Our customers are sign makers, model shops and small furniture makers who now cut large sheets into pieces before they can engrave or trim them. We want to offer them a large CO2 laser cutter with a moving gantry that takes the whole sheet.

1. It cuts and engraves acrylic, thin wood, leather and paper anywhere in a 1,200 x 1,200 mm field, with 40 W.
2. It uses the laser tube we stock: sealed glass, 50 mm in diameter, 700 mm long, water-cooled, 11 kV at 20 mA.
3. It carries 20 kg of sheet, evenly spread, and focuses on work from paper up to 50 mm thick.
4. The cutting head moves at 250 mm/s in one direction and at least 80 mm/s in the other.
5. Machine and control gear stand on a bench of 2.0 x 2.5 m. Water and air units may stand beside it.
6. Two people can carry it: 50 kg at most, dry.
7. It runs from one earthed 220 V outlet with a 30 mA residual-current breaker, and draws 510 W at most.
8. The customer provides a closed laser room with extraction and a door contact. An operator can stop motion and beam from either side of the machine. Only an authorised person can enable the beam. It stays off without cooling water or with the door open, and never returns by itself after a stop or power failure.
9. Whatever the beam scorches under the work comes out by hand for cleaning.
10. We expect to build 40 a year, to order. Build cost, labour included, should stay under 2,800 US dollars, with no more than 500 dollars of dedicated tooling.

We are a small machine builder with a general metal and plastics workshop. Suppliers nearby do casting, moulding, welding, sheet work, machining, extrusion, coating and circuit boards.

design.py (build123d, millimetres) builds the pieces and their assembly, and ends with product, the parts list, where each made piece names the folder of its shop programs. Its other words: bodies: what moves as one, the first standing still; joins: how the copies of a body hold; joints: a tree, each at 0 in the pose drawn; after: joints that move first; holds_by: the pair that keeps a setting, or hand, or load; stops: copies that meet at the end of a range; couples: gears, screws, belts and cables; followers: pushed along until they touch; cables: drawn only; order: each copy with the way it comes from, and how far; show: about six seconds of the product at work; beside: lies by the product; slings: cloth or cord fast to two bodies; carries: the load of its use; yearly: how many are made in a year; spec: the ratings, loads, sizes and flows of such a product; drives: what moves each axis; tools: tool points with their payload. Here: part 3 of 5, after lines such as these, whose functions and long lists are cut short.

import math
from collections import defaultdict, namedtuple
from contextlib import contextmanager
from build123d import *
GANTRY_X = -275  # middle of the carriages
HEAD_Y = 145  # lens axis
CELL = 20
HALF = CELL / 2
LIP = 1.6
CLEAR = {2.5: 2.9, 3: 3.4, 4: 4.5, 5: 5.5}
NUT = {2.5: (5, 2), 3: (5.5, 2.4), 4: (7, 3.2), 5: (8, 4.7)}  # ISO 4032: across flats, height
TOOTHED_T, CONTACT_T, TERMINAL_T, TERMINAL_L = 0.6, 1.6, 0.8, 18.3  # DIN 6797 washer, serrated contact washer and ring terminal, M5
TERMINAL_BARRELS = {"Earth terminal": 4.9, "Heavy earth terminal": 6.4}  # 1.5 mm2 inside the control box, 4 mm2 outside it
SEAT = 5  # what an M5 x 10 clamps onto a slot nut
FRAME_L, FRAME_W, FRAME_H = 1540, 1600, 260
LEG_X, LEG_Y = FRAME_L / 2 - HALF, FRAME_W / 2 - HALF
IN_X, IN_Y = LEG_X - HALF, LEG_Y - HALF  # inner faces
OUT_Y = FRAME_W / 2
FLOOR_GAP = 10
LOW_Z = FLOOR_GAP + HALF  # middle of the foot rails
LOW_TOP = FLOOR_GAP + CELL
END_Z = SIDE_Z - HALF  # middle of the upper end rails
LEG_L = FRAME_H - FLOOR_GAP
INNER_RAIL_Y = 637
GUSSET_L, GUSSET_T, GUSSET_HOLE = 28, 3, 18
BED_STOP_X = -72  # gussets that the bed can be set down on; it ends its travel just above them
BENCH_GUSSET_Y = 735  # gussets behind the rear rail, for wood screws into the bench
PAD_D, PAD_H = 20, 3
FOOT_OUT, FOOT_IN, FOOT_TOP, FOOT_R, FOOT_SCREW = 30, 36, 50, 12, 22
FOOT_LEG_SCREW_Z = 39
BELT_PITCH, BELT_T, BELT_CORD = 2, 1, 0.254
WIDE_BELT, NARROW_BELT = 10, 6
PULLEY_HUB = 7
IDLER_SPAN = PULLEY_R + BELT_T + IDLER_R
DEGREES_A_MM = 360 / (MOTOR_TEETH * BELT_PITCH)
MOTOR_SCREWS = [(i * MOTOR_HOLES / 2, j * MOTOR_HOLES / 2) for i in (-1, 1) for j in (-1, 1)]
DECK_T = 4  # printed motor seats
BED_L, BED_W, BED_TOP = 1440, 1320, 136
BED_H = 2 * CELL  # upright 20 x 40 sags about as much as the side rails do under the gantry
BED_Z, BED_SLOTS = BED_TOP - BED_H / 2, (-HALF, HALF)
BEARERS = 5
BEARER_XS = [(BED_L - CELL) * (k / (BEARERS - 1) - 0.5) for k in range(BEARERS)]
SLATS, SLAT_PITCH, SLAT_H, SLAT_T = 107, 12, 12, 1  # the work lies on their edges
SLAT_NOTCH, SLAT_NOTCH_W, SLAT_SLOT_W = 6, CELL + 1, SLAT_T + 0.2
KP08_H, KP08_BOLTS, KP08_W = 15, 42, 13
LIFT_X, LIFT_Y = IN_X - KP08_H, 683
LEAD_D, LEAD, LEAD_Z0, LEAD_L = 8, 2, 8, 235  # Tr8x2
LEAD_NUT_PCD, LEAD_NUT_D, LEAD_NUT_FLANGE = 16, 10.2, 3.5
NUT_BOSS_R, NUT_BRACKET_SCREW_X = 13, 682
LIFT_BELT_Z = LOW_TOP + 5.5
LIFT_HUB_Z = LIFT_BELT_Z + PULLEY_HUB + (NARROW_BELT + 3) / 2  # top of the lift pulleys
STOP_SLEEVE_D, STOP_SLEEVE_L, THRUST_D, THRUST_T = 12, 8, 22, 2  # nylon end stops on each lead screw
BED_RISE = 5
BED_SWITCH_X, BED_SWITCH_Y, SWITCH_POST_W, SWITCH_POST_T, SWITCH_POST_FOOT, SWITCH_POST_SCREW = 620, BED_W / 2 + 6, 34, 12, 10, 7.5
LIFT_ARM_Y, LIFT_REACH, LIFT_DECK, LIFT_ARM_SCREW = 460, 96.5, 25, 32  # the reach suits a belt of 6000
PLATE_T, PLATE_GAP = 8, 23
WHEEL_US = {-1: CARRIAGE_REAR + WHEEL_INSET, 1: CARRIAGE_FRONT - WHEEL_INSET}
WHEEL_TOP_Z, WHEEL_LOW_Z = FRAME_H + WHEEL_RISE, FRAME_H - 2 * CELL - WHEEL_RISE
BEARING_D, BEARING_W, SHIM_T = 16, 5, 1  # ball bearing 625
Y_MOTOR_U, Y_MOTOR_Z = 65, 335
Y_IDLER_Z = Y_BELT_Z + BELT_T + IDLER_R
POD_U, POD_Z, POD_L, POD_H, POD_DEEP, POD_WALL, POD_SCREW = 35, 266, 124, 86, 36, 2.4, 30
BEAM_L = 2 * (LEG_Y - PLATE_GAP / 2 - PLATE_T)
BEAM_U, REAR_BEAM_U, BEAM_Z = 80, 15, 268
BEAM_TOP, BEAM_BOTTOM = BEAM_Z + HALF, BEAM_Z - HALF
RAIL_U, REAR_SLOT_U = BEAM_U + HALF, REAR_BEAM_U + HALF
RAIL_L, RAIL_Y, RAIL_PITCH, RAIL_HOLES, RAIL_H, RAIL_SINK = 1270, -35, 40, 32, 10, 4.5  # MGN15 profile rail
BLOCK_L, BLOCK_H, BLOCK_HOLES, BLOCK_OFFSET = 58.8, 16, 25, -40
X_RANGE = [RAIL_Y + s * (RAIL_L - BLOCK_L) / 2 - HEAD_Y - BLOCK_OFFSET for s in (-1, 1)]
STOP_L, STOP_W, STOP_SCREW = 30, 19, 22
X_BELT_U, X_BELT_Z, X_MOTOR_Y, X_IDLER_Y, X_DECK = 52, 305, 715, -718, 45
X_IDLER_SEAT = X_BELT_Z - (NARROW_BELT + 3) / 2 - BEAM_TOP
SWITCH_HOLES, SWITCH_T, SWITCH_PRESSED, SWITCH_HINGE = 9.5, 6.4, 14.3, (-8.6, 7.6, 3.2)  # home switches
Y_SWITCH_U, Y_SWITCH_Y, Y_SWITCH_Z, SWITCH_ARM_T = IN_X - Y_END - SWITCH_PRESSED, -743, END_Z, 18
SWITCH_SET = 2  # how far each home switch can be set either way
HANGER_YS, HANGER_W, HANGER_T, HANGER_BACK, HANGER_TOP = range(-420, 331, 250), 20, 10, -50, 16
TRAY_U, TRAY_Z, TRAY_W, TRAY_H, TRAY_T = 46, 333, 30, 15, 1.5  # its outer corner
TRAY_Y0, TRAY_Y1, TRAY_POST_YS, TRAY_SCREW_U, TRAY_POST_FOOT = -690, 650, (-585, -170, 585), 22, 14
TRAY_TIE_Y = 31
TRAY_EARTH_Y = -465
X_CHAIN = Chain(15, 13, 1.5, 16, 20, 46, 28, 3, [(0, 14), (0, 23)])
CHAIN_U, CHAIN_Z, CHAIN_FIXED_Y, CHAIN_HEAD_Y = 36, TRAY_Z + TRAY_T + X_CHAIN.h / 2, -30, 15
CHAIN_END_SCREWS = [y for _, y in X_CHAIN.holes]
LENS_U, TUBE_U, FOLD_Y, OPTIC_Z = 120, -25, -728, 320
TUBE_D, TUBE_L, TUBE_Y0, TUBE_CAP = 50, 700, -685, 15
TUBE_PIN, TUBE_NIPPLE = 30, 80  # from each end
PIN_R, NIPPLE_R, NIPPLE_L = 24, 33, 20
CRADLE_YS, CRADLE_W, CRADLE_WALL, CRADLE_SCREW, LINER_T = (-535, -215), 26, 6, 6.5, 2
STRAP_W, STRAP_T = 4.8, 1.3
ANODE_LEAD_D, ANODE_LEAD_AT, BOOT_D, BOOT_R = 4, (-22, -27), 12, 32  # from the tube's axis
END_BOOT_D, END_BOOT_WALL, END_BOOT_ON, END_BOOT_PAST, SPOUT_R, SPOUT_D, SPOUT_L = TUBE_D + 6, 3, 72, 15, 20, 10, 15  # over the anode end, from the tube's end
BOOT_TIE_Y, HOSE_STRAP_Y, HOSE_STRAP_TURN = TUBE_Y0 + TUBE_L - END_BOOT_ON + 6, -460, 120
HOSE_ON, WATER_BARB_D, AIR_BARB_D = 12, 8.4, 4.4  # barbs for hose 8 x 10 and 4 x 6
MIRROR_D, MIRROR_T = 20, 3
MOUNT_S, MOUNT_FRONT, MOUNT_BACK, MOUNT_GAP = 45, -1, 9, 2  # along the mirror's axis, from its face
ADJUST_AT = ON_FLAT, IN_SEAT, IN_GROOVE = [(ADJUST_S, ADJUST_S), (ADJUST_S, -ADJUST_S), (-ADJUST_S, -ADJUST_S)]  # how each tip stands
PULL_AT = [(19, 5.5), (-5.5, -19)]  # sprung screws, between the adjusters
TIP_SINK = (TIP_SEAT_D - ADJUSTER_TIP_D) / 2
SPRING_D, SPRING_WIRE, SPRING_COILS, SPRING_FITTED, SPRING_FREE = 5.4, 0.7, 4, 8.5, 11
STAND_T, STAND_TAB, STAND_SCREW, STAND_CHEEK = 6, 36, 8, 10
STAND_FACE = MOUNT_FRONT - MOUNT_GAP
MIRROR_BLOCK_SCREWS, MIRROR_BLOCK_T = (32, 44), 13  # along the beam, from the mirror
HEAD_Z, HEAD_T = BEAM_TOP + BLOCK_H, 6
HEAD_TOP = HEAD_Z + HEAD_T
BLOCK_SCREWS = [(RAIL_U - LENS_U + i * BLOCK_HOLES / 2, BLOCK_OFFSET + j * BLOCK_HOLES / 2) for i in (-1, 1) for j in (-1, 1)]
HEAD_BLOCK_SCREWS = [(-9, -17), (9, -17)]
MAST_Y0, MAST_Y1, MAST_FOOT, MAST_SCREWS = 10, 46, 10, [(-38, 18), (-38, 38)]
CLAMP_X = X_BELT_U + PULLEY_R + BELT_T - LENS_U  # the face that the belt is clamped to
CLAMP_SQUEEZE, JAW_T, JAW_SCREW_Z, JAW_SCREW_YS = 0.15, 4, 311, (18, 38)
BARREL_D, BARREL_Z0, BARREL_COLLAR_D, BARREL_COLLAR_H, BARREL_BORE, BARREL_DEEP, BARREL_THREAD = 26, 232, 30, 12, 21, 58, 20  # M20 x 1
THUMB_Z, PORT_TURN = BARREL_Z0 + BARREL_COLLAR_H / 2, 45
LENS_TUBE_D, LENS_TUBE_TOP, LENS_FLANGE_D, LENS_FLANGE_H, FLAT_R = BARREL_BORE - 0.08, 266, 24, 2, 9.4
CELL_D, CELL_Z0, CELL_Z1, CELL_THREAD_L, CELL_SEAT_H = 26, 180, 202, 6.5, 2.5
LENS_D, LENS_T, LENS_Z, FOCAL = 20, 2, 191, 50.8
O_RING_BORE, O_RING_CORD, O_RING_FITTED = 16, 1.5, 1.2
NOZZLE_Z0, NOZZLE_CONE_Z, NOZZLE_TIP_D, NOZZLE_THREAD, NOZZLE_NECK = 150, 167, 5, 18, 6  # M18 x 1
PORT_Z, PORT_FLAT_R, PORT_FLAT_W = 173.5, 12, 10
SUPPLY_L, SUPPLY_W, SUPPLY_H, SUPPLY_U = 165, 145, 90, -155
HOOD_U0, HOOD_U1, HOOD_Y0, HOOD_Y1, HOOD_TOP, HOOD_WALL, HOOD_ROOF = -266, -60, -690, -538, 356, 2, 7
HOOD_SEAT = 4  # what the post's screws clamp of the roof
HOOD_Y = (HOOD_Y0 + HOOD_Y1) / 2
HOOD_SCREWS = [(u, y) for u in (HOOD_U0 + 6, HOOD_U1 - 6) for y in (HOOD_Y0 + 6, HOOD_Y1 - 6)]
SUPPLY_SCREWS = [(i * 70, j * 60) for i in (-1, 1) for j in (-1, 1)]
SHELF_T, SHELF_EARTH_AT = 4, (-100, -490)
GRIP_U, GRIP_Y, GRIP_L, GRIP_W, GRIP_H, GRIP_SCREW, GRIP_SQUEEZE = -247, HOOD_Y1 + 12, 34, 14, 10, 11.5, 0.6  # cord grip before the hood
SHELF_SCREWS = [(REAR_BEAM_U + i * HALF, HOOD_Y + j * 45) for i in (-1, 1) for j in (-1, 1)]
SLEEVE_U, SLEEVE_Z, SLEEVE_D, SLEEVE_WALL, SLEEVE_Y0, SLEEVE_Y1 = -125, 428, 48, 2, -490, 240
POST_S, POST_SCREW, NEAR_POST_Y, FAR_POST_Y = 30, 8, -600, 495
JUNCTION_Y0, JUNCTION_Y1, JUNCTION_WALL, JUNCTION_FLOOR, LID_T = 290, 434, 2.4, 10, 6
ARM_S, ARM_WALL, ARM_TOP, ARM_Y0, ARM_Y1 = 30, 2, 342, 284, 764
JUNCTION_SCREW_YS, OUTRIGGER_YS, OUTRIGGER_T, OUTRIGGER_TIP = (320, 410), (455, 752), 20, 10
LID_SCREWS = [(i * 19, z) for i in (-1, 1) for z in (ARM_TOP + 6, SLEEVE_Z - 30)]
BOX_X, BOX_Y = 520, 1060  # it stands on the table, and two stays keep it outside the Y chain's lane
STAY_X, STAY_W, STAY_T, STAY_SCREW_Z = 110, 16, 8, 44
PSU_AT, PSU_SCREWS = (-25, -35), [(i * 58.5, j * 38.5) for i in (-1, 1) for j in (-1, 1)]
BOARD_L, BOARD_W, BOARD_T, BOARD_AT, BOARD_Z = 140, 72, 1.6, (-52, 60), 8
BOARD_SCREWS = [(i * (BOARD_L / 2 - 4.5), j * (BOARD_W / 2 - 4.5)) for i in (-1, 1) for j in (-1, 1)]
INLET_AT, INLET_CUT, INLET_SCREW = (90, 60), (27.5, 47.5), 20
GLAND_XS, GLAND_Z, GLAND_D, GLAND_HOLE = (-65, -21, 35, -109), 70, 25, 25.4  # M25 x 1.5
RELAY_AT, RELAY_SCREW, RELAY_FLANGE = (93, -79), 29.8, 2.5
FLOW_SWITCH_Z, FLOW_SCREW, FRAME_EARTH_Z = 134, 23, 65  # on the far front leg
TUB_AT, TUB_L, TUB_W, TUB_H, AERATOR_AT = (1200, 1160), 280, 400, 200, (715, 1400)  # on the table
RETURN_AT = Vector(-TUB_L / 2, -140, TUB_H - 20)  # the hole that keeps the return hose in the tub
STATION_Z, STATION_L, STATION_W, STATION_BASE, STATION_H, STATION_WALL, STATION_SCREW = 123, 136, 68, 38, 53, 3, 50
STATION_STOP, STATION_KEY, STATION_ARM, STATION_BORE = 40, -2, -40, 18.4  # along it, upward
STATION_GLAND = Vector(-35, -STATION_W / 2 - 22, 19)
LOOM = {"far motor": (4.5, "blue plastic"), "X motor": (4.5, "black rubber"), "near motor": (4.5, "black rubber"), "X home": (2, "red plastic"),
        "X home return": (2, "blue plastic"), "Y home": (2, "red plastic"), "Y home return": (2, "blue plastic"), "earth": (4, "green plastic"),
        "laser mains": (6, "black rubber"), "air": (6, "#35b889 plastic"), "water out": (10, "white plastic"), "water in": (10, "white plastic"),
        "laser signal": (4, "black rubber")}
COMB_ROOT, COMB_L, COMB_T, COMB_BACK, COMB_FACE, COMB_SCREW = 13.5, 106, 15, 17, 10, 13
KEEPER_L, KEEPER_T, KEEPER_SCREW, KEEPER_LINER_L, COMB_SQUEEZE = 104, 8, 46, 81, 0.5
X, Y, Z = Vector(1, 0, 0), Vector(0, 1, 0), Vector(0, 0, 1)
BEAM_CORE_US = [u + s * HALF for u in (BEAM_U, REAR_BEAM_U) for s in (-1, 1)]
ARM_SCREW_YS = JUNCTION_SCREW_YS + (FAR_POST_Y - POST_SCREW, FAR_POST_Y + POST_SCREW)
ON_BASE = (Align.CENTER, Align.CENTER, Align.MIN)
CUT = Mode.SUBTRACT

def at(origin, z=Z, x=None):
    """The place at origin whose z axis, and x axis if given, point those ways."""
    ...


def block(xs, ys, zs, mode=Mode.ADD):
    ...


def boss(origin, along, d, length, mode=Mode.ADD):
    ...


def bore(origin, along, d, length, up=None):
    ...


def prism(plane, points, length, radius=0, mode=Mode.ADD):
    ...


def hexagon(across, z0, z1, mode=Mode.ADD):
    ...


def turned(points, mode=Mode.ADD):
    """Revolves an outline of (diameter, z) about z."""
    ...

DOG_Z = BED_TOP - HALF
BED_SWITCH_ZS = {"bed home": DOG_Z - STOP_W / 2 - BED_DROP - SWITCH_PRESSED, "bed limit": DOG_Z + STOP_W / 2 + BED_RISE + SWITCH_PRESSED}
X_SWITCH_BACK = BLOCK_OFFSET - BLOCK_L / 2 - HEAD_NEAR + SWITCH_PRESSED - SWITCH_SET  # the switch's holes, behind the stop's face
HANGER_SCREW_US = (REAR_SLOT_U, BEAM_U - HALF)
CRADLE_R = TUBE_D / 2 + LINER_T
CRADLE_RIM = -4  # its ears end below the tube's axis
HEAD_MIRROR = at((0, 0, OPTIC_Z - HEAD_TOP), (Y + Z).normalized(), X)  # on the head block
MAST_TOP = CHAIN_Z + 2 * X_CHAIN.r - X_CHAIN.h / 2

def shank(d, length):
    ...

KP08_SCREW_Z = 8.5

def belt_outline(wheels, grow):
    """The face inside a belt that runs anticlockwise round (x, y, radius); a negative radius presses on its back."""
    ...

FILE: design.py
def make_lashing(d, lead):
    """A cable tie round something of diameter d and a lead that lies against it, toward +x."""
    rounds = [(0, 0, d / 2), ((d + lead) / 2, 0, lead / 2)]
    with BuildPart() as tie:
        extrude(belt_outline(rounds, STRAP_T), amount=STRAP_W / 2, both=True)
        block((-d / 2 - 5.6, -d / 2 - 0.5), (-4, 4), (-4, 4))
        extrude(belt_outline(rounds, 0), amount=STRAP_W / 2, both=True, mode=CUT)
    return tie.part


def make_tray_tie():
    """Holds the air hose in the tray, before the chain's fixed end."""
    with BuildPart() as tie:
        with BuildSketch(Plane.YZ):
            tray = Polygon((0, 0), (TRAY_W, 0), (TRAY_W, TRAY_T), (TRAY_U - CHAIN_U + 1.5, TRAY_H - 3.5), (TRAY_T, TRAY_H), (0, TRAY_H), align=None)
            offset(amount=1)
            add(tray, mode=CUT)
        extrude(amount=1.25, both=True)
        block((-2.3, 2.3), (-1, 3.5), (TRAY_H + 0.5, TRAY_H + 4))
    return tie.part


def make_keeper_liner():
    with BuildPart() as liner:
        Box(KEEPER_LINER_L, COMB_T, LINER_T, align=ON_BASE)
    return liner.part


def make_cathode_boot():
    """Covers the cathode's pin and the end of its lead, and is filled and stuck to the glass with silicone."""
    with BuildPart() as boot:
        boss((0, 0, 0), Y, BOOT_D, BOOT_R)
        Cylinder(12, 2 * BOOT_D, mode=CUT)
        bore((0, 0, 0), Y, ANODE_LEAD_D, BOOT_R)
    return boot.part


def make_hose_tie(d):
    with BuildPart() as tie:
        Cylinder(d / 2 + 1, 2.5)
        block((d / 2, d / 2 + 4), (-2.3, 2.3), (-2.3, 2.3))
        Hole(d / 2)
    return tie.part


def make_cradle_liner():
    with BuildPart() as liner:
        with BuildSketch(Plane.XZ):
            Circle(CRADLE_R)
            Circle(TUBE_D / 2, mode=CUT)
        extrude(amount=CRADLE_W / 2 - 3, both=True)
        block((-CRADLE_R, CRADLE_R), (-CRADLE_W, CRADLE_W), (CRADLE_RIM, CRADLE_R), CUT)
    return liner.part


def make_tube_strap():
    with BuildPart() as strap:
        with BuildSketch(Plane.XZ):
            for grow, mode in ((STRAP_T, Mode.ADD), (0, CUT)):
                with BuildLine():
                    CenterArc((0, 0), CRADLE_R + 2 + grow, 180, 180)
                    EllipticalCenterArc((0, 0), CRADLE_R + 2 + grow, TUBE_D / 2 + grow, start_angle=0, arc_size=180)
                make_face(mode=mode)
        extrude(amount=STRAP_W / 2, both=True)
        block((-4, 4), (-4, 4), (TUBE_D / 2 + 0.5, TUBE_D / 2 + 5.6))
    return strap.part


def make_disc(d, thick):
    """A mirror or the lens."""
    with BuildPart() as disc:
        Cylinder(d / 2, thick, align=ON_BASE)
    return disc.part


def make_o_ring():
    with BuildPart() as ring:
        Torus((O_RING_BORE + O_RING_CORD) / 2, O_RING_CORD / 2)
    return ring.part


ELBOW_MOUTH = Vector(21, 0, 13)


def make_air_elbow():
    with BuildPart() as elbow:
        shank(5, 4)
        hexagon(8, 0, 4)
        boss((0, 0, 4), Z, 10, 9)
        boss((-6.4, 0, ELBOW_MOUTH.Z), X, 12.8, 24.9)
        boss(ELBOW_MOUTH, -X, 11, 2.5)
        bore(ELBOW_MOUTH, -X, 6, 23)
        bore((0, 0, -4), Z, 2.5, 17)
    return elbow.part


AERATOR_OUTLET = Vector(-85, 0, 55)


def make_aerator():
    with BuildPart() as aerator:
        block((-55, 55), (-45, 45), (0, 12))
        block((-40, 40), (-20, 20), (12, 30))
        boss((-60, 0, AERATOR_OUTLET.Z), X, 70, 130)
        for k in range(8):
            boss((-40 + 12 * k, 0, AERATOR_OUTLET.Z), X, 80, 4)
        boss((-60, 0, AERATOR_OUTLET.Z), -X, 40, 10)
        boss(AERATOR_OUTLET, X, AIR_BARB_D, 15)
    return aerator.part


def make_water_tub():
    with BuildPart() as tub:
        for inset, mode in ((0, Mode.ADD), (2, CUT)):
            with BuildSketch(Plane.XY.offset(inset)):
                RectangleRounded(TUB_L - 2 * inset, TUB_W - 2 * inset, 30 - inset)
            extrude(amount=TUB_H - inset, mode=mode)
        bore(RETURN_AT, X, LOOM["water out"][0], 2)
    return tub.part


PUMP_OUTLET = Vector(-35, 0, 72)


def make_water_pump():
    with BuildPart() as pump:
        block((-25, 50), (-27, 27), (0, 58))
        fillet(pump.edges().filter_by(Axis.X).group_by(Axis.Z)[-1], 12)
        boss((-25, 0, 28), -X, 46, 22)
        boss(PUMP_OUTLET, -Z, WATER_BARB_D, 30)
    return pump.part


FLOW_BARB = Vector(40, 14, 17)


def make_flow_switch():
    with BuildPart() as switch:
        block((-30, 30), (-9, 9), (0, SEAT))
        block((-15, 15), (-9, 24), (SEAT, 28))
        boss(FLOW_BARB, -X, WATER_BARB_D, 2 * FLOW_BARB.X)
        bore(FLOW_BARB, -X, 5, 2 * FLOW_BARB.X)
        for s in (-1, 1):
            bore((s * FLOW_SCREW, 0, 0), Z, CLEAR[4], SEAT)
    return switch.part


# ======== Bought electrics ========
def make_laser_supply():
    with BuildPart() as supply:
        Box(SUPPLY_L, SUPPLY_W, SUPPLY_H, align=ON_BASE)
        with BuildSketch(Plane.XY.offset(SUPPLY_H)):
            with Locations((0, -30)):
                for r in (28, 21, 14):
                    Circle(r)
                    Circle(r - 4, mode=CUT)
            with Locations((52, -30)):
                Rectangle(24, 14)  # the tube current's display, read through the hood's opening
        extrude(amount=-2, mode=CUT)
        block((-SUPPLY_L / 2 - 6, -SUPPLY_L / 2), (-50, 20), (15, 30))  # terminals
        for x, y in SUPPLY_SCREWS:
            bore((x, y, 0), Z, 4, 8)
    return supply.part


PSU_TERMINALS = {name: Vector(71, -40.75 + 9.5 * k, 19.5) for k, name in enumerate(("L", "N", "PE", "V-", "V- spare", "V+", "V+ spare"))}


def make_motor_supply():
    with BuildPart() as supply:
        block((-79.5, 62.5), (-48.5, 48.5), (0, 30))
        block((62.5, 79.5), (-48.5, 48.5), (0, 1.5))
        block((62.5, 77.5), (-46, 22), (0, 17))
        for terminal in PSU_TERMINALS.values():
            boss(terminal, -Z, 6.6, 2.5)
        with Locations((-8.5, 0, 30)):
            with GridLocations(8, 44, 16, 2):
                Box(3, 36, 2, mode=CUT)
        for x, y in PSU_SCREWS:
            bore((x, y, 0), Z, 3, 3.5)
    return supply.part


def make_controller_board():
    """The bare board; its parts and sockets come from its layout"""
    with BuildPart() as board:
        Box(BOARD_L, BOARD_W, BOARD_T, align=ON_BASE)
        with Locations(*BOARD_SCREWS):
            Hole(1.6)
    return board.part


SWITCH_TAGS = [Vector(x, -9.3, SWITCH_T / 2) for x in (-8, 0.8, 8)]  # common, open, closed


def make_switch_case():
    with BuildPart() as case:
        block((-9.9, 9.9), (-2.9, 7.3), (0, SWITCH_T))
        with GridLocations(SWITCH_HOLES, 1, 2, 1):
            Hole(2.35 / 2)
        with Locations(SWITCH_HINGE):
            Cylinder(0.65, 3.8, mode=CUT)
        with Locations(*SWITCH_TAGS):
            Box(0.5, 6.4, 3.2, align=(Align.CENTER, Align.MIN, Align.CENTER))
    return case.part


def make_switch_lever():
    with BuildPart() as lever:
        with Locations(Location(SWITCH_HINGE, (0, 0, 12.5))):
            Cylinder(0.6, 3.6)
            Box(16, 0.3, 3.6, align=(Align.MIN, Align.CENTER, Align.CENTER))
            with Locations((15.5, 1, 0)):
                Box(1, 2, 3.6)
            with Locations((16, 3.4, 0)):
                Cylinder(2.4, 3)
    return lever.part


def make_stop_body():
    with BuildPart() as body:
        turned([(0, -13), (22, -13), (22, 0), (29.5, 0), (29.5, 10), (27.5, 11), (18.4, 11), (18.4, 5), (0, 5)])
    return body.part


def make_stop_head():
    with BuildPart() as head:
        boss((0, 0, 20), Z, 40, 19)
        fillet(head.edges().group_by(Axis.Z)[-1], 9.5)
        boss((0, 0, 10.2), Z, 18, 10)
    return head.part


def make_stop_contacts():
    with BuildPart() as contacts:
        block((-14.75, 14.75), (-14.75, 14.75), (-19, -13))
        for s in (-1, 1):
            block((s * 0.15, s * 9.85), (-19, 19), (-47, -19))
    return contacts.part


def station_shell(z0, z1, hollow):
    for inset, (low, high), mode in ((0, (z0, z1), Mode.ADD), (STATION_WALL, hollow, CUT)):
        with BuildSketch(Plane.XY.offset(low)) as outline:
            RectangleRounded(STATION_L - 2 * inset, STATION_W - 2 * inset, 8 - inset)
        extrude(outline.sketch, amount=high - low, mode=mode)


def make_station_base():
    with BuildPart() as base:
        station_shell(0, STATION_BASE, (STATION_WALL, STATION_BASE))
        boss(STATION_GLAND, Y, 20, 23)  # its cable gland
        bore(STATION_GLAND, Y, 7, 26)
        for s in (-1, 1):
            bore((s * STATION_SCREW, 0, 0), Z, CLEAR[4], STATION_WALL)
    return base.part


def make_station_lid():
    """With its three bezels, their contact blocks and the recesses for its captive screws."""
    with BuildPart() as lid:
        station_shell(STATION_BASE, STATION_H, (STATION_BASE, STATION_H - STATION_WALL))
        for x in (STATION_STOP, STATION_KEY, STATION_ARM):
            block((x - 15, x + 15), (-15, 15), (12, STATION_H))
            boss((x, 0, STATION_H), Z, 29.5, 11)
            bore((x, 0, STATION_H + 5), Z, STATION_BORE, 6)
        with Locations((0, 0, STATION_H)):
            with GridLocations(STATION_L - 14, STATION_W - 14, 2, 2):
                Hole(3.5, 1)
    return lid.part


def make_station_key():
    with BuildPart() as key:
        boss((0, 0, 5.2), Z, STATION_BORE - 0.4, 7)
        prism(Plane.XZ.offset(-1), [(-4, 12), (4, 12), (4, 17), (11, 22), (11, 36), (-11, 36), (-11, 22), (-4, 17)], 2)
    return key.part


def make_station_button():
    with BuildPart() as button:
        boss((0, 0, 8.2), Z, STATION_BORE - 0.4, 3.5)
    return button.part


RELAY_TABS = {(use, pole): Vector(x, y, 35) for use, x in (("out", -18), ("in", -2), ("coil", 18)) for pole, y in enumerate((9, -9))}


def make_laser_contactor():
    with BuildPart() as relay:
        Box(52.3, 34.5, 26, align=ON_BASE)
        Box(68.6, 16, RELAY_FLANGE, align=ON_BASE)
        with Locations(*RELAY_TABS.values()):
            Box(0.8, 6.3, 9, align=(Align.CENTER, Align.CENTER, Align.MAX))
        with GridLocations(2 * RELAY_SCREW, 1, 2, 1):
            Hole(CLEAR[3] / 2)
    return relay.part


INLET_TABS = {"L": Vector(-4, 17.5, -32), "N": Vector(4, 17.5, -32), "PE": Vector(0, -11.5, -32)}


def make_mains_inlet():
    with BuildPart() as inlet:
        prism(Plane.XY, [(25, -4), (25, 4), (15.5, 25.75), (-15.5, 25.75), (-25, 4), (-25, -4), (-15.5, -25.75), (15.5, -25.75)], 3, 2)
        block((-13.55, 13.55), (-23.55, 23.55), (-24, 0))
        prism(Plane.XY.offset(-13.5), [(-12.3, -21.8), (12.3, -21.8), (12.3, -10.2), (7.3, -5.2), (-7.3, -5.2), (-12.3, -10.2)], 16.5, mode=CUT)
        with Locations((-7, -15.5, -13.5), (7, -15.5, -13.5), (0, -11.5, -13.5)):
            Box(2, 4, 15, align=ON_BASE)
        with Locations(*INLET_TABS.values()):
            Box(0.8, 4.8, 8, align=ON_BASE)
        block((-9.6, 9.6), (7.5, 20.5), (-6, 3), CUT)
        with Locations((-INLET_SCREW, 0, 3), (INLET_SCREW, 0, 3)):
            CounterSinkHole(CLEAR[3] / 2, 3.36, counter_sink_angle=90)
    return inlet.part


def make_mains_rocker():
    with BuildPart() as rocker:
        prism(Plane(Location((0, 14, 2), (0, -9, 0)) * Plane.XZ.offset(-6.3).location), [(-8.8, 3.2), (0, 1.8), (8.8, 3.2), (8.2, -3), (-8.2, -3)], 12.6)
    return rocker.part


def make_cable_gland():
    """Body, sealing ring and dome nut. The seal has a hole for each lead, and is drawn as one bore"""
    with BuildPart() as gland:
        turned([(0, -9), (GLAND_D, -9), (GLAND_D, 0), (29.6, 0), (29.6, 1), (25.8, 1), (25.8, 19.2), (28.8, 19.2), (28.8, 21), (26, 26.5), (19.4, 30), (0, 30)])
        hexagon(30, 1, 7.2)
        hexagon(30, 8.2, 19.2)
        Hole(8.5)
    return gland.part


def make_gland_nut():
    with BuildPart() as nut:
        hexagon(32, 0, 6)
        Hole(GLAND_D / 2)
    return nut.part


def make_ring_terminal(barrel):
    with BuildPart() as terminal:
        Cylinder(4.75, TERMINAL_T, align=ON_BASE)
        block((0, 8), (-2, 2), (0, TERMINAL_T))
        boss((TERMINAL_L, 0, barrel / 2), -X, barrel, 10.5)
        Hole(2.65)
    return terminal.part


def make_terminal_strip():
    with BuildPart() as strip:
        Box(47, 16.5, 5, align=ON_BASE)
        with GridLocations(8, 1, 6, 1):
            Box(3.4, 16.5, 8, align=ON_BASE)
        with GridLocations(8, 10, 6, 2):
            Cylinder(2.8, 13, align=ON_BASE)
        with Locations((0, 0, 13)):
            with GridLocations(8, 10, 6, 2):
                Hole(2, 2)
        with GridLocations(8, 1, 5, 1):
            Hole(1.35)
    return strip.part


# ======== Where each copy stands, in the order of assembly ========
PLACES, BODIES = defaultdict(list), defaultdict(list, frame=[])
ORDER, JOINS, JOINTS, COUPLES, FOLLOWERS = [], [], [], [], []
open_steps = [ORDER]
CORNERS = [(-1, -1), (1, -1), (1, 1), (-1, 1)]


def numbers(vector):
    return [round(v, 4) for v in Vector(vector)]


def axis_of(place, axis=Z):
    return (place * Pos(axis)).position - place.position


def spot(place, *point):
    return (place * Pos(*point)).position


def copy_of(piece, place, body):
    PLACES[piece].append(place)
    BODIES[body].append(f"{piece}-{len(PLACES[piece])}")
    return BODIES[body][-1]


def step(names, way, travel=40, **more):
    """way: where the copies come from, a list of moves from their place outward, or a word for how a belt or tie gets there."""
    if isinstance(way, str):
        more["in_place"] = way
    elif isinstance(way, list):
        more["path"] = [numbers(move) for move in way]
    else:
        more.update({"from": numbers(way), "travel": travel})
    open_steps[-1].append({"put": names, **more})


def put(piece, place, body, way=None, travel=40, **more):
    name = copy_of(piece, place, body)
    step([name], axis_of(place) if way is None else way, travel, **more)
    return name


def start_aside():
    open_steps.append([])


def bring(group, way, travel=40):
    """Puts in, as one group, all that has been built since the last start_aside()."""
    steps = open_steps.pop()
    open_steps[-1].append({"group": group, "steps": steps})
    step(["@" + group], way, travel)


@contextmanager
def built_aside(group, way, travel=40):
    start_aside()
    yield
    bring(group, way, travel)


def screw(kind, d, length, place, body, then=None):
    """then: the further move that takes it into the open, where its own axis doesn't."""
    way = None if then is None else [axis_of(place) * (length + 1), then]
    return put(f"{kind} screw {'' if kind == 'Tapping' else 'M'}{d}x{length}", place, body, way, length + 1)


def slot_nuts(seats, body, d=5):
    """A seat lies on a profile's face, with z outward and x along the slot. The nut drops in and turns a quarter."""
    for seat in seats:
        kind = "Sprung slot nut" if abs(axis_of(seat, X).Z) > 0.5 else "Slot nut"
        put(f"{kind} M{d}", seat * Pos(0, 0, -LIP), body, travel=9, turn={"at": numbers(seat.position), "axis": numbers(axis_of(seat)), "angle": 90})


def slot_screws(seats, body, clamped=SEAT, kind="Button", then=None):
    for seat in seats:
        screw(kind, 5, clamped + 5, seat * Pos(0, 0, clamped), body, then)


def fix(piece, place, body, seats, way=None, clamped=SEAT, then=None, kind="Button"):
    """Screws a piece onto slot nuts."""
    slot_nuts(seats, body)
    name = put(piece, place, body, axis_of(seats[0]) if way is None else way, 25)
    slot_screws(seats, body, clamped, kind, then)
    return name


def hinge(name, on, place, **more):
    JOINTS.append({"name": name, "type": "hinge", "on": on, "moves": name, "at": numbers(place.position), "axis": numbers(axis_of(place)), **more})


def set_screw(place, way, tip, d, length, body):
    return screw("Set", d, length, place * at(way * (tip + length), way), body)

def geared_motor(name, body, place, pulley, hub_z, deck):
    """A stepper with its pulley, screwed to a deck of that thickness. Gives stator, shaft and pulley."""
    with built_aside(name, -axis_of(place), 40):
        _, stator, _, shaft = unit = [copy_of(f"Motor {part}", place, body) for part in ("caps", "stator", "plug")] + [copy_of("Motor shaft", place, name)]
        step(unit, Z)
        wheel = put(pulley, place * Pos(0, 0, hub_z), name)
        for way, tip in ((X, 2), (Y, 2.5)):
            set_screw(place * Pos(0, 0, hub_z + PULLEY_HUB / 2), way, tip, 3, 5, name)
    for x, y in MOTOR_SCREWS:
        screw("Cap", 3, deck + 4, place * Pos(x, y, deck), body)
    hinge(name, body, place)
    return stator, shaft, wheel


def idler(name, size, body, place, way):
    hub, rim = copy_of(f"{size} idler hub", place, body), copy_of(f"{size} idler", place, name)
    step([hub, rim], way, 45)
    hinge(name, body, place)
    return rim


def home_switch(name, place, pressed_by, body="gantry"):
    lever = copy_of("Home switch lever", place, name)
    step([copy_of("Home switch", place, body), lever], axis_of(place), 10)
    for s in (-1, 1):
        screw("Tapping", 2.2, 13, place * Pos(s * SWITCH_HOLES / 2, 0, SWITCH_T), body)
    hinge(name, body, place * at(SWITCH_HINGE, -Z), range=[0, 10.5])
    FOLLOWERS.append({"joint": name, "between": [lever, pressed_by], "toward": -1})


def insert(host, place, body="gantry"):
    JOINS.append([put("Insert M4", place, body, travel=8), host, "press"])  # knurled, and melted in


LIGHT, HEAVY = TERMINAL_BARRELS


def ring_terminal(piece, place, body):
    """Gives the place of its mouth."""
    put(piece, place, body, travel=18)
    return place * Pos(TERMINAL_L, 0, TERMINAL_BARRELS[piece] / 2)


def earth_stud(place, thick, body, leads):
    """A stud through a sheet whose face lies at place, with a ring terminal for each lead (piece, angle) between two nuts. Gives the terminals' mouths."""
    first = TOOTHED_T + NUT[5][1]
    put("Earth stud", place * at((0, 0, -thick), -Z), body, travel=18)
    put("Toothed washer", place, body, travel=18)
    put("Nut M5", place * Pos(0, 0, TOOTHED_T), body, travel=18)
    mouths = [ring_terminal(piece, place * Pos(0, 0, first + k * TERMINAL_T) * Rot(Z=angle), body) for k, (piece, angle) in enumerate(leads)]
    put("Nut M5", place * Pos(0, 0, first + len(leads) * TERMINAL_T), body, travel=18)
    return mouths


def hose_end(kind, host, away, body, place, tip, way):
    """The end of a hose, stretched over its barb and tied. The rest of the hose is one of the cables"""
    seat = place * at(tip - way * HOSE_ON, way, Y)
    hose = put(f"{kind} hose end", seat, body, [axis_of(seat) * (HOSE_ON + 2), away])
    JOINS.extend([[hose, f"{host}-1", "press"], [put(f"{kind} hose tie", seat * Pos(0, 0, HOSE_ON / 2), body, "tied"), hose, "tie"]])


def flat_gusset(corner, along_x, along_y):
    place, inward = at(corner, Y * along_y, X * along_x), Vector(along_x, along_y)
    fix("Gusset", place, "frame", [place * Pos(GUSSET_HOLE, 0, 0), place * at((0, 0, GUSSET_HOLE), X, Z)], inward.normalized(), GUSSET_T, inward * 30)


# ---- Base ----
def foot_seat(sx, sy, on_side):
    if on_side:
        return at((sx * (LEG_X - FOOT_SCREW), sy * OUT_Y, LOW_Z), Y * sy, X)
    return at((sx * FRAME_L / 2, sy * (LEG_Y - FOOT_SCREW), LOW_Z), X * sx, Y)


def base_end(sx):
    put("End rail", at((sx * LEG_X, 0, LOW_Z), Z, Y), "frame")
    for sy in (-1, 1):
        place, seats = Pos(sx * LEG_X, sy * LEG_Y) * Rot(Z=90 * CORNERS.index((sx, sy))), [foot_seat(sx, sy, False)]
        foot = fix("Foot", place, "frame", seats, Y * sy)
        JOINS.append([put("Rubber pad", place * Pos(0, 0, PAD_H), "frame", -Z, 5), foot, "glue"])


with built_aside("rear end", Z, 60):
    base_end(-1)
for sy in (-1, 1):
    with built_aside(f"foot rail {sy}", X, 50):
        put("Foot rail", Pos(0, sy * LEG_Y, LOW_Z), "frame")
        slot_nuts([foot_seat(sx, sy, True) for sx in (-1, 1)], "frame")
with built_aside("front end", X, 50):
    base_end(1)
slot_screws([foot_seat(sx, sy, True) for sx, sy in CORNERS], "frame")
for sy in (-1, 1):
    put("Foot rail", Pos(0, sy * INNER_RAIL_Y, LOW_Z), "frame")
    for sx in (-1, 1):
        flat_gusset((sx * IN_X, sy * (INNER_RAIL_Y - HALF), LOW_Z), -sx, -sy)
        place = at((BED_STOP_X, sy * INNER_RAIL_Y, LOW_TOP), Z, X * sx)
        fix("Gusset", place, "frame", [place * Pos(GUSSET_HOLE, 0, 0)], Z, GUSSET_T)
for sx in (-1, 1):
    place = Pos(BOX_X + sx * STAY_X, LEG_Y, LOW_TOP)
    fix("Box stay", place, "frame", [place])
for sy in (-1, 1):
    place = at((-FRAME_L / 2, sy * BENCH_GUSSET_Y, LOW_Z - GUSSET_HOLE), Z, -X)
    fix("Gusset", place, "frame", [place * at((0, 0, GUSSET_HOLE), X, Y)], clamped=GUSSET_T)
for sx, sy in CORNERS:
    seats = [at(Vector(sx * LEG_X, sy * LEG_Y, FOOT_LEG_SCREW_Z) + out * HALF, out, Z) for out in (X * sx, Y * sy)]
    with built_aside(f"leg {sx} {sy}", Z, 50):
        put("Leg", at((sx * LEG_X, sy * LEG_Y, FLOOR_GAP + LEG_L / 2), Y, Z), "frame")
        slot_nuts(seats, "frame")
    slot_screws(seats, "frame")


# ---- Bed lift ----
def pillow_block(k, z, collar_way):
    sx, sy = CORNERS[k]
    place = at((sx * LIFT_X, sy * LIFT_Y, z), collar_way, X * sx)
    seats = [place * at((KP08_H, s * KP08_BOLTS / 2, 0), -X, Y) for s in (-1, 1)]
    slot_nuts(seats, "frame")
    step([copy_of("Pillow block", place, "frame"), copy_of("Pillow block ring", place, LIFT_SCREWS[k])], Z, 30)
    slot_screws(seats, "frame")
    return place * Pos(0, 0, KP08_SCREW_Z)


LIFT_SCREWS = [f"lift screw {k + 1}" for k in range(4)]
for k, (sx, sy) in enumerate(CORNERS):
    body, ring = LIFT_SCREWS[k], pillow_block(k, LOW_Z, -Z)
    put("Lead screw", Pos(sx * LIFT_X, sy * LIFT_Y, LEAD_Z0), body)
    set_screw(ring, -X, LEAD_D / 2, 3, 3, body)
    place = at((sx * LIFT_X, sy * LIFT_Y, LIFT_HUB_Z), -Z) * Rot(Z=-90 * (k + 1))
    put("Lift pulley", place, body, Z, LEAD_L)
    for way in (X, Y):
        set_screw(place * Pos(0, 0, PULLEY_HUB / 2), way, LEAD_D / 2, 4, 5, body)
    put("Stop sleeve", Pos(place.position), body, Z, LEAD_L)
    hinge(body, "frame", Pos(place.position))
    COUPLES.append({"follows": body, "drive": "bed", "ratio": -360 / LEAD, "between": [f"Lead screw-{k + 1}", f"Lead nut-{k + 1}"], "unit": True})

LIFT_ARM = Pos(LEG_X, LIFT_ARM_Y, LOW_TOP)
LIFT_MOTOR_AT = LIFT_ARM * at((LIFT_REACH, 0, LIFT_DECK), -Z)
seats = [LIFT_ARM * at((0, s * y, 0), Z, Y) for y in (IDLER_SPAN, LIFT_ARM_SCREW) for s in (-1, 1)]
slot_nuts(seats, "frame")
for k, seat in enumerate(seats[:2]):
    put("Large washer", seat, "frame")
    rim = idler(f"lift idler {k + 1}", "Narrow", "frame", seat * Pos(0, 0, LIFT_BELT_Z - LOW_TOP), Z)
    COUPLES.append({"follows": f"lift idler {k + 1}", "drive": LIFT_SCREWS[1], "between": [rim, "Lift pulley-2"], "belt": "Lift belt-1", "crossed": True})
with built_aside("lift drive", Z, 40):
    put("Lift arm", LIFT_ARM, "frame")
    LIFT_MOTOR = geared_motor("lift motor", "frame", LIFT_MOTOR_AT, "Narrow pulley", LOW_TOP + LIFT_DECK - LIFT_BELT_Z - PULLEY_HUB - (NARROW_BELT + 3) / 2, DECK_T)
slot_screws(seats, "frame", LIFT_DECK, "Cap")
put("Lift belt", Pos(0, 0, LIFT_BELT_Z), "frame", "threaded")
COUPLES.append({"follows": "lift motor", "drive": LIFT_SCREWS[1], "between": [LIFT_MOTOR[2], "Lift pulley-2"], "belt": "Lift belt-1"})

# ---- Bed and its switches ----
BED_SWITCHES = {name: at((BED_SWITCH_X, BED_SWITCH_Y + SWITCH_T, z), -Y, X * s) for (name, z), s in zip(BED_SWITCH_ZS.items(), (1, -1))}
DOG = at((BED_SWITCH_X - STOP_L / 2, BED_W / 2, DOG_Z), Y, -Z)
DOG_SEAT = DOG * at((0, -STOP_SCREW, 0), Z, Y)
place = Pos(BED_SWITCH_X, INNER_RAIL_Y, LOW_TOP)
seats = [place * Pos(s * SWITCH_POST_SCREW, 0, 0) for s in (-1, 1)]
slot_nuts(seats, "frame")
with built_aside("bed switches", Z):
    put("Switch post", place, "frame")
    for name, switch in BED_SWITCHES.items():
        home_switch(name, switch, "Rail stop-1", "frame")
slot_screws(seats, "frame")
with built_aside("bed", Z, 160):
    for x in BEARER_XS:
        put("Bed bearer", at((x, 0, BED_Z), Z, Y), "bed")
    for sy in (-1, 1):
        put("Bed side", Pos(0, sy * (BED_W / 2 - HALF), BED_Z), "bed", Y * sy)
        for seat in [at((x, sy * BED_W / 2, BED_Z + z), Y * sy) for x in BEARER_XS[1:-1] for z in BED_SLOTS]:
            put("Thick washer", seat, "bed")
            screw("Button", 5, 35, seat * Pos(0, 0, 2), "bed")
    for sx, sy in CORNERS:
        seats = [at((sx * NUT_BRACKET_SCREW_X, sy * BED_W / 2, BED_Z + z), Y * sy) for z in BED_SLOTS]
        fix("Nut bracket", at((sx * LIFT_X, sy * LIFT_Y, BED_Z), Z * sx * sy, X * sx), "bed", seats)
        for z in BED_SLOTS:
            screw("Button", 5, 40, at((sx * BEARER_XS[-1], sy * (BED_W / 2 + SEAT), BED_Z + z), Y * sy), "bed")
        put("Lead nut", Pos(sx * LIFT_X, sy * LIFT_Y, BED_TOP - BED_H), "bed", -Z)
        for s in (-1, 1):
            screw("Cap", 3, 45, Pos(sx * LIFT_X + s * LEAD_NUT_PCD / 2, sy * LIFT_Y, BED_TOP), "bed")
    slot_nuts([DOG_SEAT], "bed")
for k, (sx, sy) in enumerate(CORNERS):
    place = at((sx * LIFT_X, sy * LIFT_Y, BED_TOP + 3), Z, X * -sx)
    washer = put("Thrust washer", place, "bed", Z, 110)
    JOINS += [[washer, f"Cap screw M3x45-{2 * k + n}", "rests"] for n in (1, 2)]
    place *= Pos(0, 0, THRUST_T + BED_RISE)
    put("Lift collar", place, LIFT_SCREWS[k], Z, 110)
    set_screw(place * Pos(0, 0, LEAD_D / 2), X, LEAD_D / 2, 4, 5, LIFT_SCREWS[k])
put("Rail stop", DOG, "bed", [X * -2 * STOP_L, Z * 60])
slot_screws([DOG_SEAT], "bed")
for k, x in enumerate(BEARER_XS):
    JOINS.append([put("Bearer cap", at((x, 0, BED_TOP), Z, Y), "bed", travel=50), f"Bed bearer-{k + 1}", "rests"])
BED_SLATS = [copy_of("Bed slat", at((0, SLAT_PITCH * (k - (SLATS - 1) / 2) + SLAT_T / 2, BED_TOP - SLAT_NOTCH), -Y), "bed") for k in range(SLATS)]
step(BED_SLATS, Z, 20)
JOINS += [[slat, f"Bed bearer-{k + 1}", "rests"] for slat in BED_SLATS for k in range(BEARERS)]
for sx in (-1, 1):
    FRONT_RAIL = put("End rail", at((sx * LEG_X, 0, END_Z), Z, Y), "frame")

# ---- Gantry and carriages: fitted out on the bench, where a driver reaches them from all sides ----
GANTRY = Pos(GANTRY_X, 0, 0)


def beam_seat(u, y, way=Z):
    return GANTRY * at((u, y, BEAM_Z + HALF * way.Z), way, Y)


def plate_place(middle):
    return GANTRY * at((0, middle + PLATE_T / 2, 0), -Y)


def axle_bolt(axle):
    """It goes through the outer plate first, so that the loose parts are threaded onto it."""
    seat = axle * Pos(0, 0, PLATE_GAP / 2 + PLATE_T)
    put("Washer M5", seat, "gantry", travel=12)
    screw("Cap", 5, 50, seat * Pos(0, 0, 1), "gantry")
    return axle


start_aside()
for u in (BEAM_U, REAR_BEAM_U):
    put("Gantry beam", GANTRY * at((u, 0, BEAM_Z), X, Y), "gantry", Z)
for sy in (-1, 1):
    put("Inner plate", plate_place(sy * (BEAM_L + PLATE_T) / 2), "gantry", Y * sy)
    for u in BEAM_CORE_US:
        screw("Button", 5, 20, GANTRY * at((u, sy * (BEAM_L / 2 + PLATE_T), BEAM_Z), Y * sy), "gantry")

SIDES, Y_MOTORS, Y_MOTOR_AT = {"near": -1, "far": 1}, {}, {}
for side, sy in SIDES.items():
    out, stack, face, axles = Y * sy, BEARING_W + SHIM_T / 2, sy * (LEG_Y + PLATE_GAP / 2 + PLATE_T), []
    Y_MOTOR_AT[side] = GANTRY * at((Y_MOTOR_U, face, Y_MOTOR_Z), -out, Z * -sy)
    with built_aside(f"{side} carriage", out, 40):
        put("Outer plate", plate_place(face - sy * PLATE_T / 2), "gantry")
        Y_MOTORS[side] = geared_motor(f"{side} motor", "gantry", Y_MOTOR_AT[side], "Wide pulley", PLATE_T + (PLATE_GAP - WIDE_BELT - 3) / 2 - PULLEY_HUB, PLATE_T)
        for n, (s, z) in enumerate((s, z) for z in (WHEEL_TOP_Z, WHEEL_LOW_Z) for s in (-1, 1)):
            axle, body = axle_bolt(GANTRY * at((WHEEL_US[s], sy * LEG_Y, z), out, X * -s)), f"{side} wheel {n + 1}"
            spacer = "Eccentric spacer" if z == WHEEL_LOW_Z else "Wheel spacer"
            put(spacer, axle * Pos(0, 0, stack), "gantry", -out, 45)
            with built_aside(body, -out, 45):
                wheel = put("V wheel", axle, body)
                for way in (-Z, Z):
                    seat = axle * at(way * SHIM_T / 2, way)
                    rings = [copy_of("Bearing inner ring", seat, "gantry"), copy_of("Bearing outer ring", seat, body)]
                    step(rings, axis_of(seat), 8)
                    JOINS.append([rings[1], wheel, "press"])
                    if way == -Z:
                        put("Shim", axle * Pos(0, 0, -SHIM_T / 2), "gantry", travel=8)
            put(spacer, axle * at((0, 0, -stack), -Z), "gantry", -out, 45)
            hinge(body, "gantry", at(axle.position, Y))
            axles.append(axle)
        for n, s in enumerate((-1, 1)):
            axle = axle_bolt(GANTRY * at((Y_MOTOR_U + s * IDLER_SPAN, sy * LEG_Y, Y_IDLER_Z), out))
            put("Idler spacer", axle * Pos(0, 0, (WIDE_BELT + 3) / 2), "gantry", -out, 45)
            idler(f"{side} idler {n + 1}", "Wide", "gantry", at(axle.position, Y), -out)
            put("Idler spacer", axle * Pos(0, 0, -PLATE_GAP / 2), "gantry", -out, 45)
            axles.append(axle)
    for axle in axles:
        seat = axle * at((0, 0, -PLATE_GAP / 2 - PLATE_T), -Z)
        put("Washer M5", seat, "gantry", travel=12)
        put("Lock nut M5", seat * Pos(0, 0, 1), "gantry", travel=12)
    pod = GANTRY * at((POD_U, face, POD_Z), out)
    put("Carriage pod", pod, "gantry")
    for s in (-1, 1):
        screw("Cap", 4, 12, pod * Pos(s * POD_SCREW, 0, SEAT), "gantry")

for y in OUTRIGGER_YS:
    fix("Outrigger", GANTRY * Pos(REAR_BEAM_U, y, BEAM_TOP), "gantry", [beam_seat(REAR_BEAM_U + s * HALF, y) for s in (-1, 1)], then=Z * 80)
for y in HANGER_YS:
    fix("Lead hanger", GANTRY * Pos(0, y, BEAM_BOTTOM), "gantry", [beam_seat(u, y, -Z) for u in HANGER_SCREW_US])
seats = [beam_seat(u, Y_SWITCH_Y, -Z) for u in (RAIL_U - CELL, RAIL_U)]
fix("Switch arm", GANTRY * Pos(RAIL_U, Y_SWITCH_Y, BEAM_BOTTOM), "gantry", seats)
Y_SWITCH = GANTRY * at((Y_SWITCH_U, Y_SWITCH_Y + SWITCH_ARM_T / 2, Y_SWITCH_Z), Y, Z)
home_switch("Y home", Y_SWITCH, FRONT_RAIL)

# ---- X axis ----
HEAD = GANTRY * Pos(LENS_U, HEAD_Y, 0)
seats = [beam_seat(RAIL_U, RAIL_Y + RAIL_PITCH * (k - (RAIL_HOLES - 1) / 2)) for k in range(RAIL_HOLES)]
slot_nuts(seats, "gantry", 3)
put("Profile rail", beam_seat(RAIL_U, RAIL_Y), "gantry")
for seat in seats:
    screw("Cap", 3, 10, seat * Pos(0, 0, RAIL_H - RAIL_SINK), "gantry")
put("Rail block", beam_seat(RAIL_U, HEAD_Y + BLOCK_OFFSET), "head", Y, X_RANGE[1] + BLOCK_L + 5)
RAIL_STOPS = []
for piece, u, s, back in (("Rail stop", RAIL_U, -1, 0), ("Far rail stop", RAIL_U, 1, 0), ("Rail stop", RAIL_U - CELL, -1, SWITCH_SET)):
    place = GANTRY * at((u, RAIL_Y + s * (RAIL_L / 2 + back), BEAM_TOP), Z, X * -s)
    RAIL_STOPS.append(fix(piece, place, "gantry", [place * at((0, -STOP_SCREW, 0), Z, Y)]))
X_SWITCH = place * Pos(0, -X_SWITCH_BACK, BLOCK_H)
home_switch("X home", X_SWITCH, "Head plate-1")

X_MOTOR_AT = GANTRY * at((X_BELT_U, X_MOTOR_Y, BEAM_TOP + X_DECK), -Z)
seats = [beam_seat(u, X_MOTOR_Y) for u in (REAR_SLOT_U, RAIL_U)]
slot_nuts(seats, "gantry")
with built_aside("X drive", Z, 60):
    put("Motor bridge", GANTRY * Pos(X_BELT_U, X_MOTOR_Y, BEAM_TOP), "gantry")
    X_MOTOR = geared_motor("X motor", "gantry", X_MOTOR_AT, "Narrow pulley", BEAM_TOP + X_DECK - X_BELT_Z - PULLEY_HUB - (NARROW_BELT + 3) / 2, DECK_T)
slot_screws(seats, "gantry", X_DECK, "Cap")
place = GANTRY * Pos(X_BELT_U, X_IDLER_Y, BEAM_TOP)
fix("Idler bridge", place, "gantry", [beam_seat(u, X_IDLER_Y) for u in (REAR_SLOT_U, BEAM_U - HALF)])
rim = idler("X idler", "Narrow", "gantry", place * Pos(0, 0, X_BELT_Z - BEAM_TOP), Z)
screw("Cap", 5, 40, place * Pos(0, 0, X_IDLER_SEAT + NARROW_BELT + 3), "gantry")
put("Lock nut M5", place * Rot(X=180), "gantry", travel=12)
put("X belt", GANTRY * Pos(X_BELT_U, 0, X_BELT_Z), "gantry", "threaded")
COUPLES += [{"follows": "X motor", "drive": "X", "ratio": -DEGREES_A_MM, "between": [X_MOTOR[2], "Belt jaw-1"], "belt": "X belt-1"},
            {"follows": "X idler", "drive": "X motor", "between": [rim, X_MOTOR[2]], "belt": "X belt-1"}]


# ---- Mirrors and head ----
def mirror_mount(name, place, body):
    with built_aside(name, axis_of(place), 10):
        put("Mirror plate", place, body)
        put("Mirror", place, body, travel=12)
        put("Mirror ring", place * Pos(0, 0, MIRROR_T), body, travel=10)
        for k, (x, y) in enumerate(ADJUST_AT):
            with built_aside(f"{name} adjuster {k + 1}", axis_of(place), 15):
                put("Adjuster", place * Pos(x, y, STAND_FACE - (0 if (x, y) == ON_FLAT else TIP_SINK)), body)
                put("Lock ring", place * Pos(x, y, MOUNT_BACK), body, -axis_of(place), 18)
    for x, y in PULL_AT:
        put("Mirror spring", place * Pos(x, y, MOUNT_BACK), body, travel=12)
        screw("Cap", 3, 25, place * Pos(x, y, MOUNT_BACK + SPRING_FITTED), body)


with built_aside("head", Z, 160):
    put("Head plate", HEAD * Pos(0, 0, HEAD_Z), "head")
    put("Head block", HEAD * Pos(0, 0, HEAD_TOP), "head")
    for x, y in HEAD_BLOCK_SCREWS:
        screw("Cap", 3, 12, HEAD * at((x, y, HEAD_Z), -Z), "head")
    mirror_mount("head mirror", HEAD * Pos(0, 0, HEAD_TOP) * HEAD_MIRROR, "head")
    BARREL = HEAD * Rot(Z=PORT_TURN)
    put("Barrel", BARREL * Pos(0, 0, BARREL_Z0), "head", -Z, 10)
    with built_aside("lens tube", -Z, 40):
        put("Lens cell", BARREL * Pos(0, 0, CELL_Z0), "lens tube")
        put("Lens", BARREL * Pos(0, 0, LENS_Z), "lens tube", travel=15)
        put("Lens O-ring", BARREL * Pos(0, 0, LENS_Z + LENS_T + O_RING_FITTED / 2), "lens tube", travel=12)
        put("Lens tube", BARREL * Pos(0, 0, CELL_Z1), "lens tube", travel=12)
        put("Nozzle", BARREL * Pos(0, 0, NOZZLE_Z0), "lens tube", -Z, 10)
        ELBOW = BARREL * at((PORT_FLAT_R, 0, PORT_Z), X, Z)
        put("Air elbow", ELBOW, "lens tube", travel=8)
    THUMB = BARREL * at((FLAT_R + 10, 0, THUMB_Z), X)
    put("Thumb screw", THUMB, "focus lock", travel=10)
for x, y in BLOCK_SCREWS:
    put("Washer M3", HEAD * Pos(x, y, HEAD_TOP), "head")
    screw("Cap", 3, 10, HEAD * Pos(x, y, HEAD_TOP + 0.5), "head")

for name, u, s in (("first mirror", TUBE_U, -1), ("second mirror", LENS_U, 1)):
    place = GANTRY * at((u, FOLD_Y, OPTIC_Z), (X * s - Y).normalized(), (X + Y * s).normalized())
    seats = [GANTRY * at((u - s * CELL, FOLD_Y + y, BEAM_Z), X * s, Y) for y in MIRROR_BLOCK_SCREWS]
    host = fix("Mirror block", GANTRY * at((u, FOLD_Y, BEAM_Z), Z * s, X * s), "gantry", seats)
    for x in (-STAND_SCREW, STAND_SCREW):
        insert(host, place * Pos(x, BEAM_Z - OPTIC_Z, STAND_FACE - STAND_T))
    put("Mirror stand", place * Pos(0, 0, STAND_FACE - STAND_T), "gantry", travel=10)
    for x in (-STAND_SCREW, STAND_SCREW):
        screw("Pan", 4, 12, place * Pos(x, BEAM_Z - OPTIC_Z, STAND_FACE), "gantry")
    mirror_mount(name, place, "gantry")

# ---- Laser supply ----
seats = [beam_seat(u, y, -Z) for u, y in SHELF_SCREWS]
slot_nuts(seats, "gantry")
with built_aside("shelf", [Z * -20, X * -80]):
    put("Supply shelf", GANTRY * Pos(0, 0, BEAM_BOTTOM - SHELF_T), "gantry")
    SHELF_EARTH, TO_TRAY = earth_stud(GANTRY * at((*SHELF_EARTH_AT, BEAM_BOTTOM)), SHELF_T, "gantry", [(HEAVY, 15), (HEAVY, -40)])
for seat in seats:
    put("Washer M5", seat * Pos(0, 0, SHELF_T), "gantry", travel=10)
slot_screws(seats, "gantry")
SUPPLY = GANTRY * Pos(SUPPLY_U, HOOD_Y, BEAM_BOTTOM)
put("Laser supply", SUPPLY, "gantry", travel=100)
for x, y in SUPPLY_SCREWS:
    screw("Button", 4, 10, SUPPLY * at((x, y, -SHELF_T), -Z), "gantry")
GRIP = GANTRY * Pos(GRIP_U, GRIP_Y, BEAM_BOTTOM)
put("Cord grip", GRIP, "gantry")
for s in (-1, 1):
    screw("Cap", 4, 20, GRIP * Pos(s * GRIP_SCREW, 0, GRIP_H), "gantry")
    put("Lock nut M4", GRIP * at((s * GRIP_SCREW, 0, -SHELF_T), -Z), "gantry", travel=8)
with built_aside("hood", Z, 110):
    host = put("Near post", GANTRY * Pos(SLEEVE_U, NEAR_POST_Y, HOOD_TOP), "gantry")
    seats = [GANTRY * at((SLEEVE_U, NEAR_POST_Y + s * POST_SCREW, HOOD_TOP), -Z) for s in (-1, 1)]
    for seat in seats:
        insert(host, seat)
    put("Supply hood", GANTRY * Pos(0, 0, BEAM_BOTTOM), "gantry", -Z)
    for seat in seats:
        screw("Button", 4, 10, seat * Pos(0, 0, HOOD_SEAT), "gantry")
for u, y in HOOD_SCREWS:
    screw("Tapping", 3.5, 13, GANTRY * at((u, y, BEAM_BOTTOM - SHELF_T), -Z), "gantry")

# ---- Tube ----
TUBE = GANTRY * at((TUBE_U, TUBE_Y0, OPTIC_Z), Y, -X)
CRADLES = []
for y in CRADLE_YS:
    place = GANTRY * Pos(TUBE_U, y, OPTIC_Z)
    CRADLES.append(fix("Tube cradle", place, "gantry", [beam_seat(REAR_SLOT_U, y + s * CRADLE_SCREW) for s in (-1, 1)]))
    JOINS.append([put("Cradle liner", place, "gantry"), CRADLES[-1], "glue"])
step([copy_of("Laser tube", TUBE, "gantry"), copy_of("Tube mirrors", TUBE, "gantry")], Z, 60)
JOINS.append(["Tube mirrors-1", "Laser tube-1", "glue"])
JOINS.append([put("Cathode boot", TUBE * Pos(0, 0, TUBE_PIN), "gantry", Z, 20), "Laser tube-1", "glue"])
JOINS.append([put("Anode boot", TUBE * Pos(0, 0, TUBE_L), "gantry", [Y * (END_BOOT_ON + 5), Z * 80]), "Laser tube-1", "press"])
BOOT_TIE = GANTRY * at((TUBE_U, BOOT_TIE_Y, OPTIC_Z), -Y, (ANODE_LEAD_AT[0], 0, ANODE_LEAD_AT[1]))
HOSE_STRAP = GANTRY * at((TUBE_U, HOSE_STRAP_Y, OPTIC_Z), -Y) * Rot(Z=HOSE_STRAP_TURN)
JOINS += [[put("Boot tie", BOOT_TIE, "gantry", "tied"), "Anode boot-1", "tie"], [put("Hose strap", HOSE_STRAP, "gantry", "tied"), "Laser tube-1", "tie"]]
NIPPLES = [Vector(0, NIPPLE_R, z) for z in (TUBE_NIPPLE + NIPPLE_L, TUBE_L - TUBE_NIPPLE - NIPPLE_L)]
for cradle, y in zip(CRADLES, CRADLE_YS):
    strap = put("Tube strap", GANTRY * Pos(TUBE_U, y, OPTIC_Z), "gantry", "tied")
    JOINS += [[strap, "Laser tube-1", "tie"], [strap, cradle, "tie"]]

# ---- Drag chain ----
for y in TRAY_POST_YS:
    fix("Tray post", GANTRY * Pos(REAR_SLOT_U, y, BEAM_TOP), "gantry", [beam_seat(REAR_SLOT_U, y + s * TRAY_POST_FOOT) for s in (-1, 1)])
TRAY = GANTRY * at((TRAY_U, 0, TRAY_Z), Z, Y)
with built_aside("tray", Z, 40):
    tray = put("Chain tray", TRAY, "gantry")
    TRAY_EARTH, = earth_stud(GANTRY * at((TRAY_SCREW_U, TRAY_EARTH_Y, TRAY_Z), -Z, -Y), TRAY_T, "gantry", [(HEAVY, 0)])
JOINS.append([put("Tray tie", TRAY * Pos(TRAY_TIE_Y, 0, 0), "gantry", "tied"), tray, "tie"])
for y in TRAY_POST_YS:
    screw("Tapping", 3.5, 13, GANTRY * Pos(TRAY_SCREW_U, y, TRAY_Z + TRAY_T), "gantry")
put("Chain mast", HEAD * Pos(0, 0, HEAD_TOP), "head")
for x, y in MAST_SCREWS:
    screw("Cap", 4, 16, HEAD * Pos(x, y, HEAD_TOP + MAST_FOOT), "head")
put("Belt jaw", HEAD * Pos(CLAMP_X, 0, JAW_SCREW_Z), "head", Z, 15)
for y in JAW_SCREW_YS:
    screw("Tapping", 2.9, 13, HEAD * at((CLAMP_X - BELT_T + CLAMP_SQUEEZE - JAW_T, y, JAW_SCREW_Z), -X), "head")
place = GANTRY * Pos(CHAIN_U, CHAIN_FIXED_Y, TRAY_Z + TRAY_T)
put("Chain end", place, "gantry")
for y in CHAIN_END_SCREWS:
    screw("Button", 3, 8, place * Pos(0, y, X_CHAIN.wall), "gantry")
    put("Lock nut M3", place * at((0, y, -TRAY_T), -Z), "gantry", travel=6)
place = GANTRY * Pos(CHAIN_U, HEAD_Y + CHAIN_HEAD_Y, MAST_TOP)
put("Chain end", place, "head")
for y in CHAIN_END_SCREWS:
    screw("Tapping", 2.9, 9.5, place * Pos(0, y, X_CHAIN.wall), "head")
chain = put("Drag chain", GANTRY * Pos(CHAIN_U, 0, CHAIN_Z), "gantry", [Y * -15, Z * 60])
JOINS += [[chain, f"Chain end-{k}", "snap"] for k in (1, 2)]

# ---- Cable sleeve ----
ROD = GANTRY * at((SLEEVE_U, 0, SLEEVE_Z), Y)
JUNCTION = GANTRY * at((SLEEVE_U, JUNCTION_Y0, SLEEVE_Z), -Y)
put("Sleeve arm", GANTRY * at((SLEEVE_U, 0, ARM_TOP - ARM_S / 2), Z, Y), "gantry")
for y in OUTRIGGER_YS:
    for s in (-1, 1):
        seat = GANTRY * Pos(SLEEVE_U + s * POST_SCREW, y, ARM_TOP - ARM_S + ARM_WALL)
        screw("Cap", 4, 20, seat, "gantry", Z * ARM_S)
        put("Lock nut M4", seat * at((0, 0, -ARM_WALL - OUTRIGGER_TIP), -Z), "gantry", travel=8)
with built_aside("junction box", Z, 30):
    host = put("Junction box", JUNCTION, "gantry")
    for y in JUNCTION_SCREW_YS:
        insert(host, GANTRY * at((SLEEVE_U, y, ARM_TOP), -Z))
    put("Junction lid", JUNCTION, "gantry")
    for x, z in LID_SCREWS:
        screw("Tapping", 2.9, 13, JUNCTION * Pos(x, z - SLEEVE_Z, LID_T), "gantry")
with built_aside("far post", Z, 30):
    host = put("Far post", GANTRY * Pos(SLEEVE_U, FAR_POST_Y, ARM_TOP), "gantry")
    for s in (-1, 1):
        insert(host, GANTRY * at((SLEEVE_U, FAR_POST_Y + s * POST_SCREW, ARM_TOP), -Z))
for y in ARM_SCREW_YS:
    screw("Button", 4, 8, GANTRY * at((SLEEVE_U, y, ARM_TOP - ARM_WALL), -Z), "gantry", Z * -ARM_S)
sleeve = put("Sleeve", ROD * Pos(0, 0, SLEEVE_Y0), "gantry", -Y, 45)
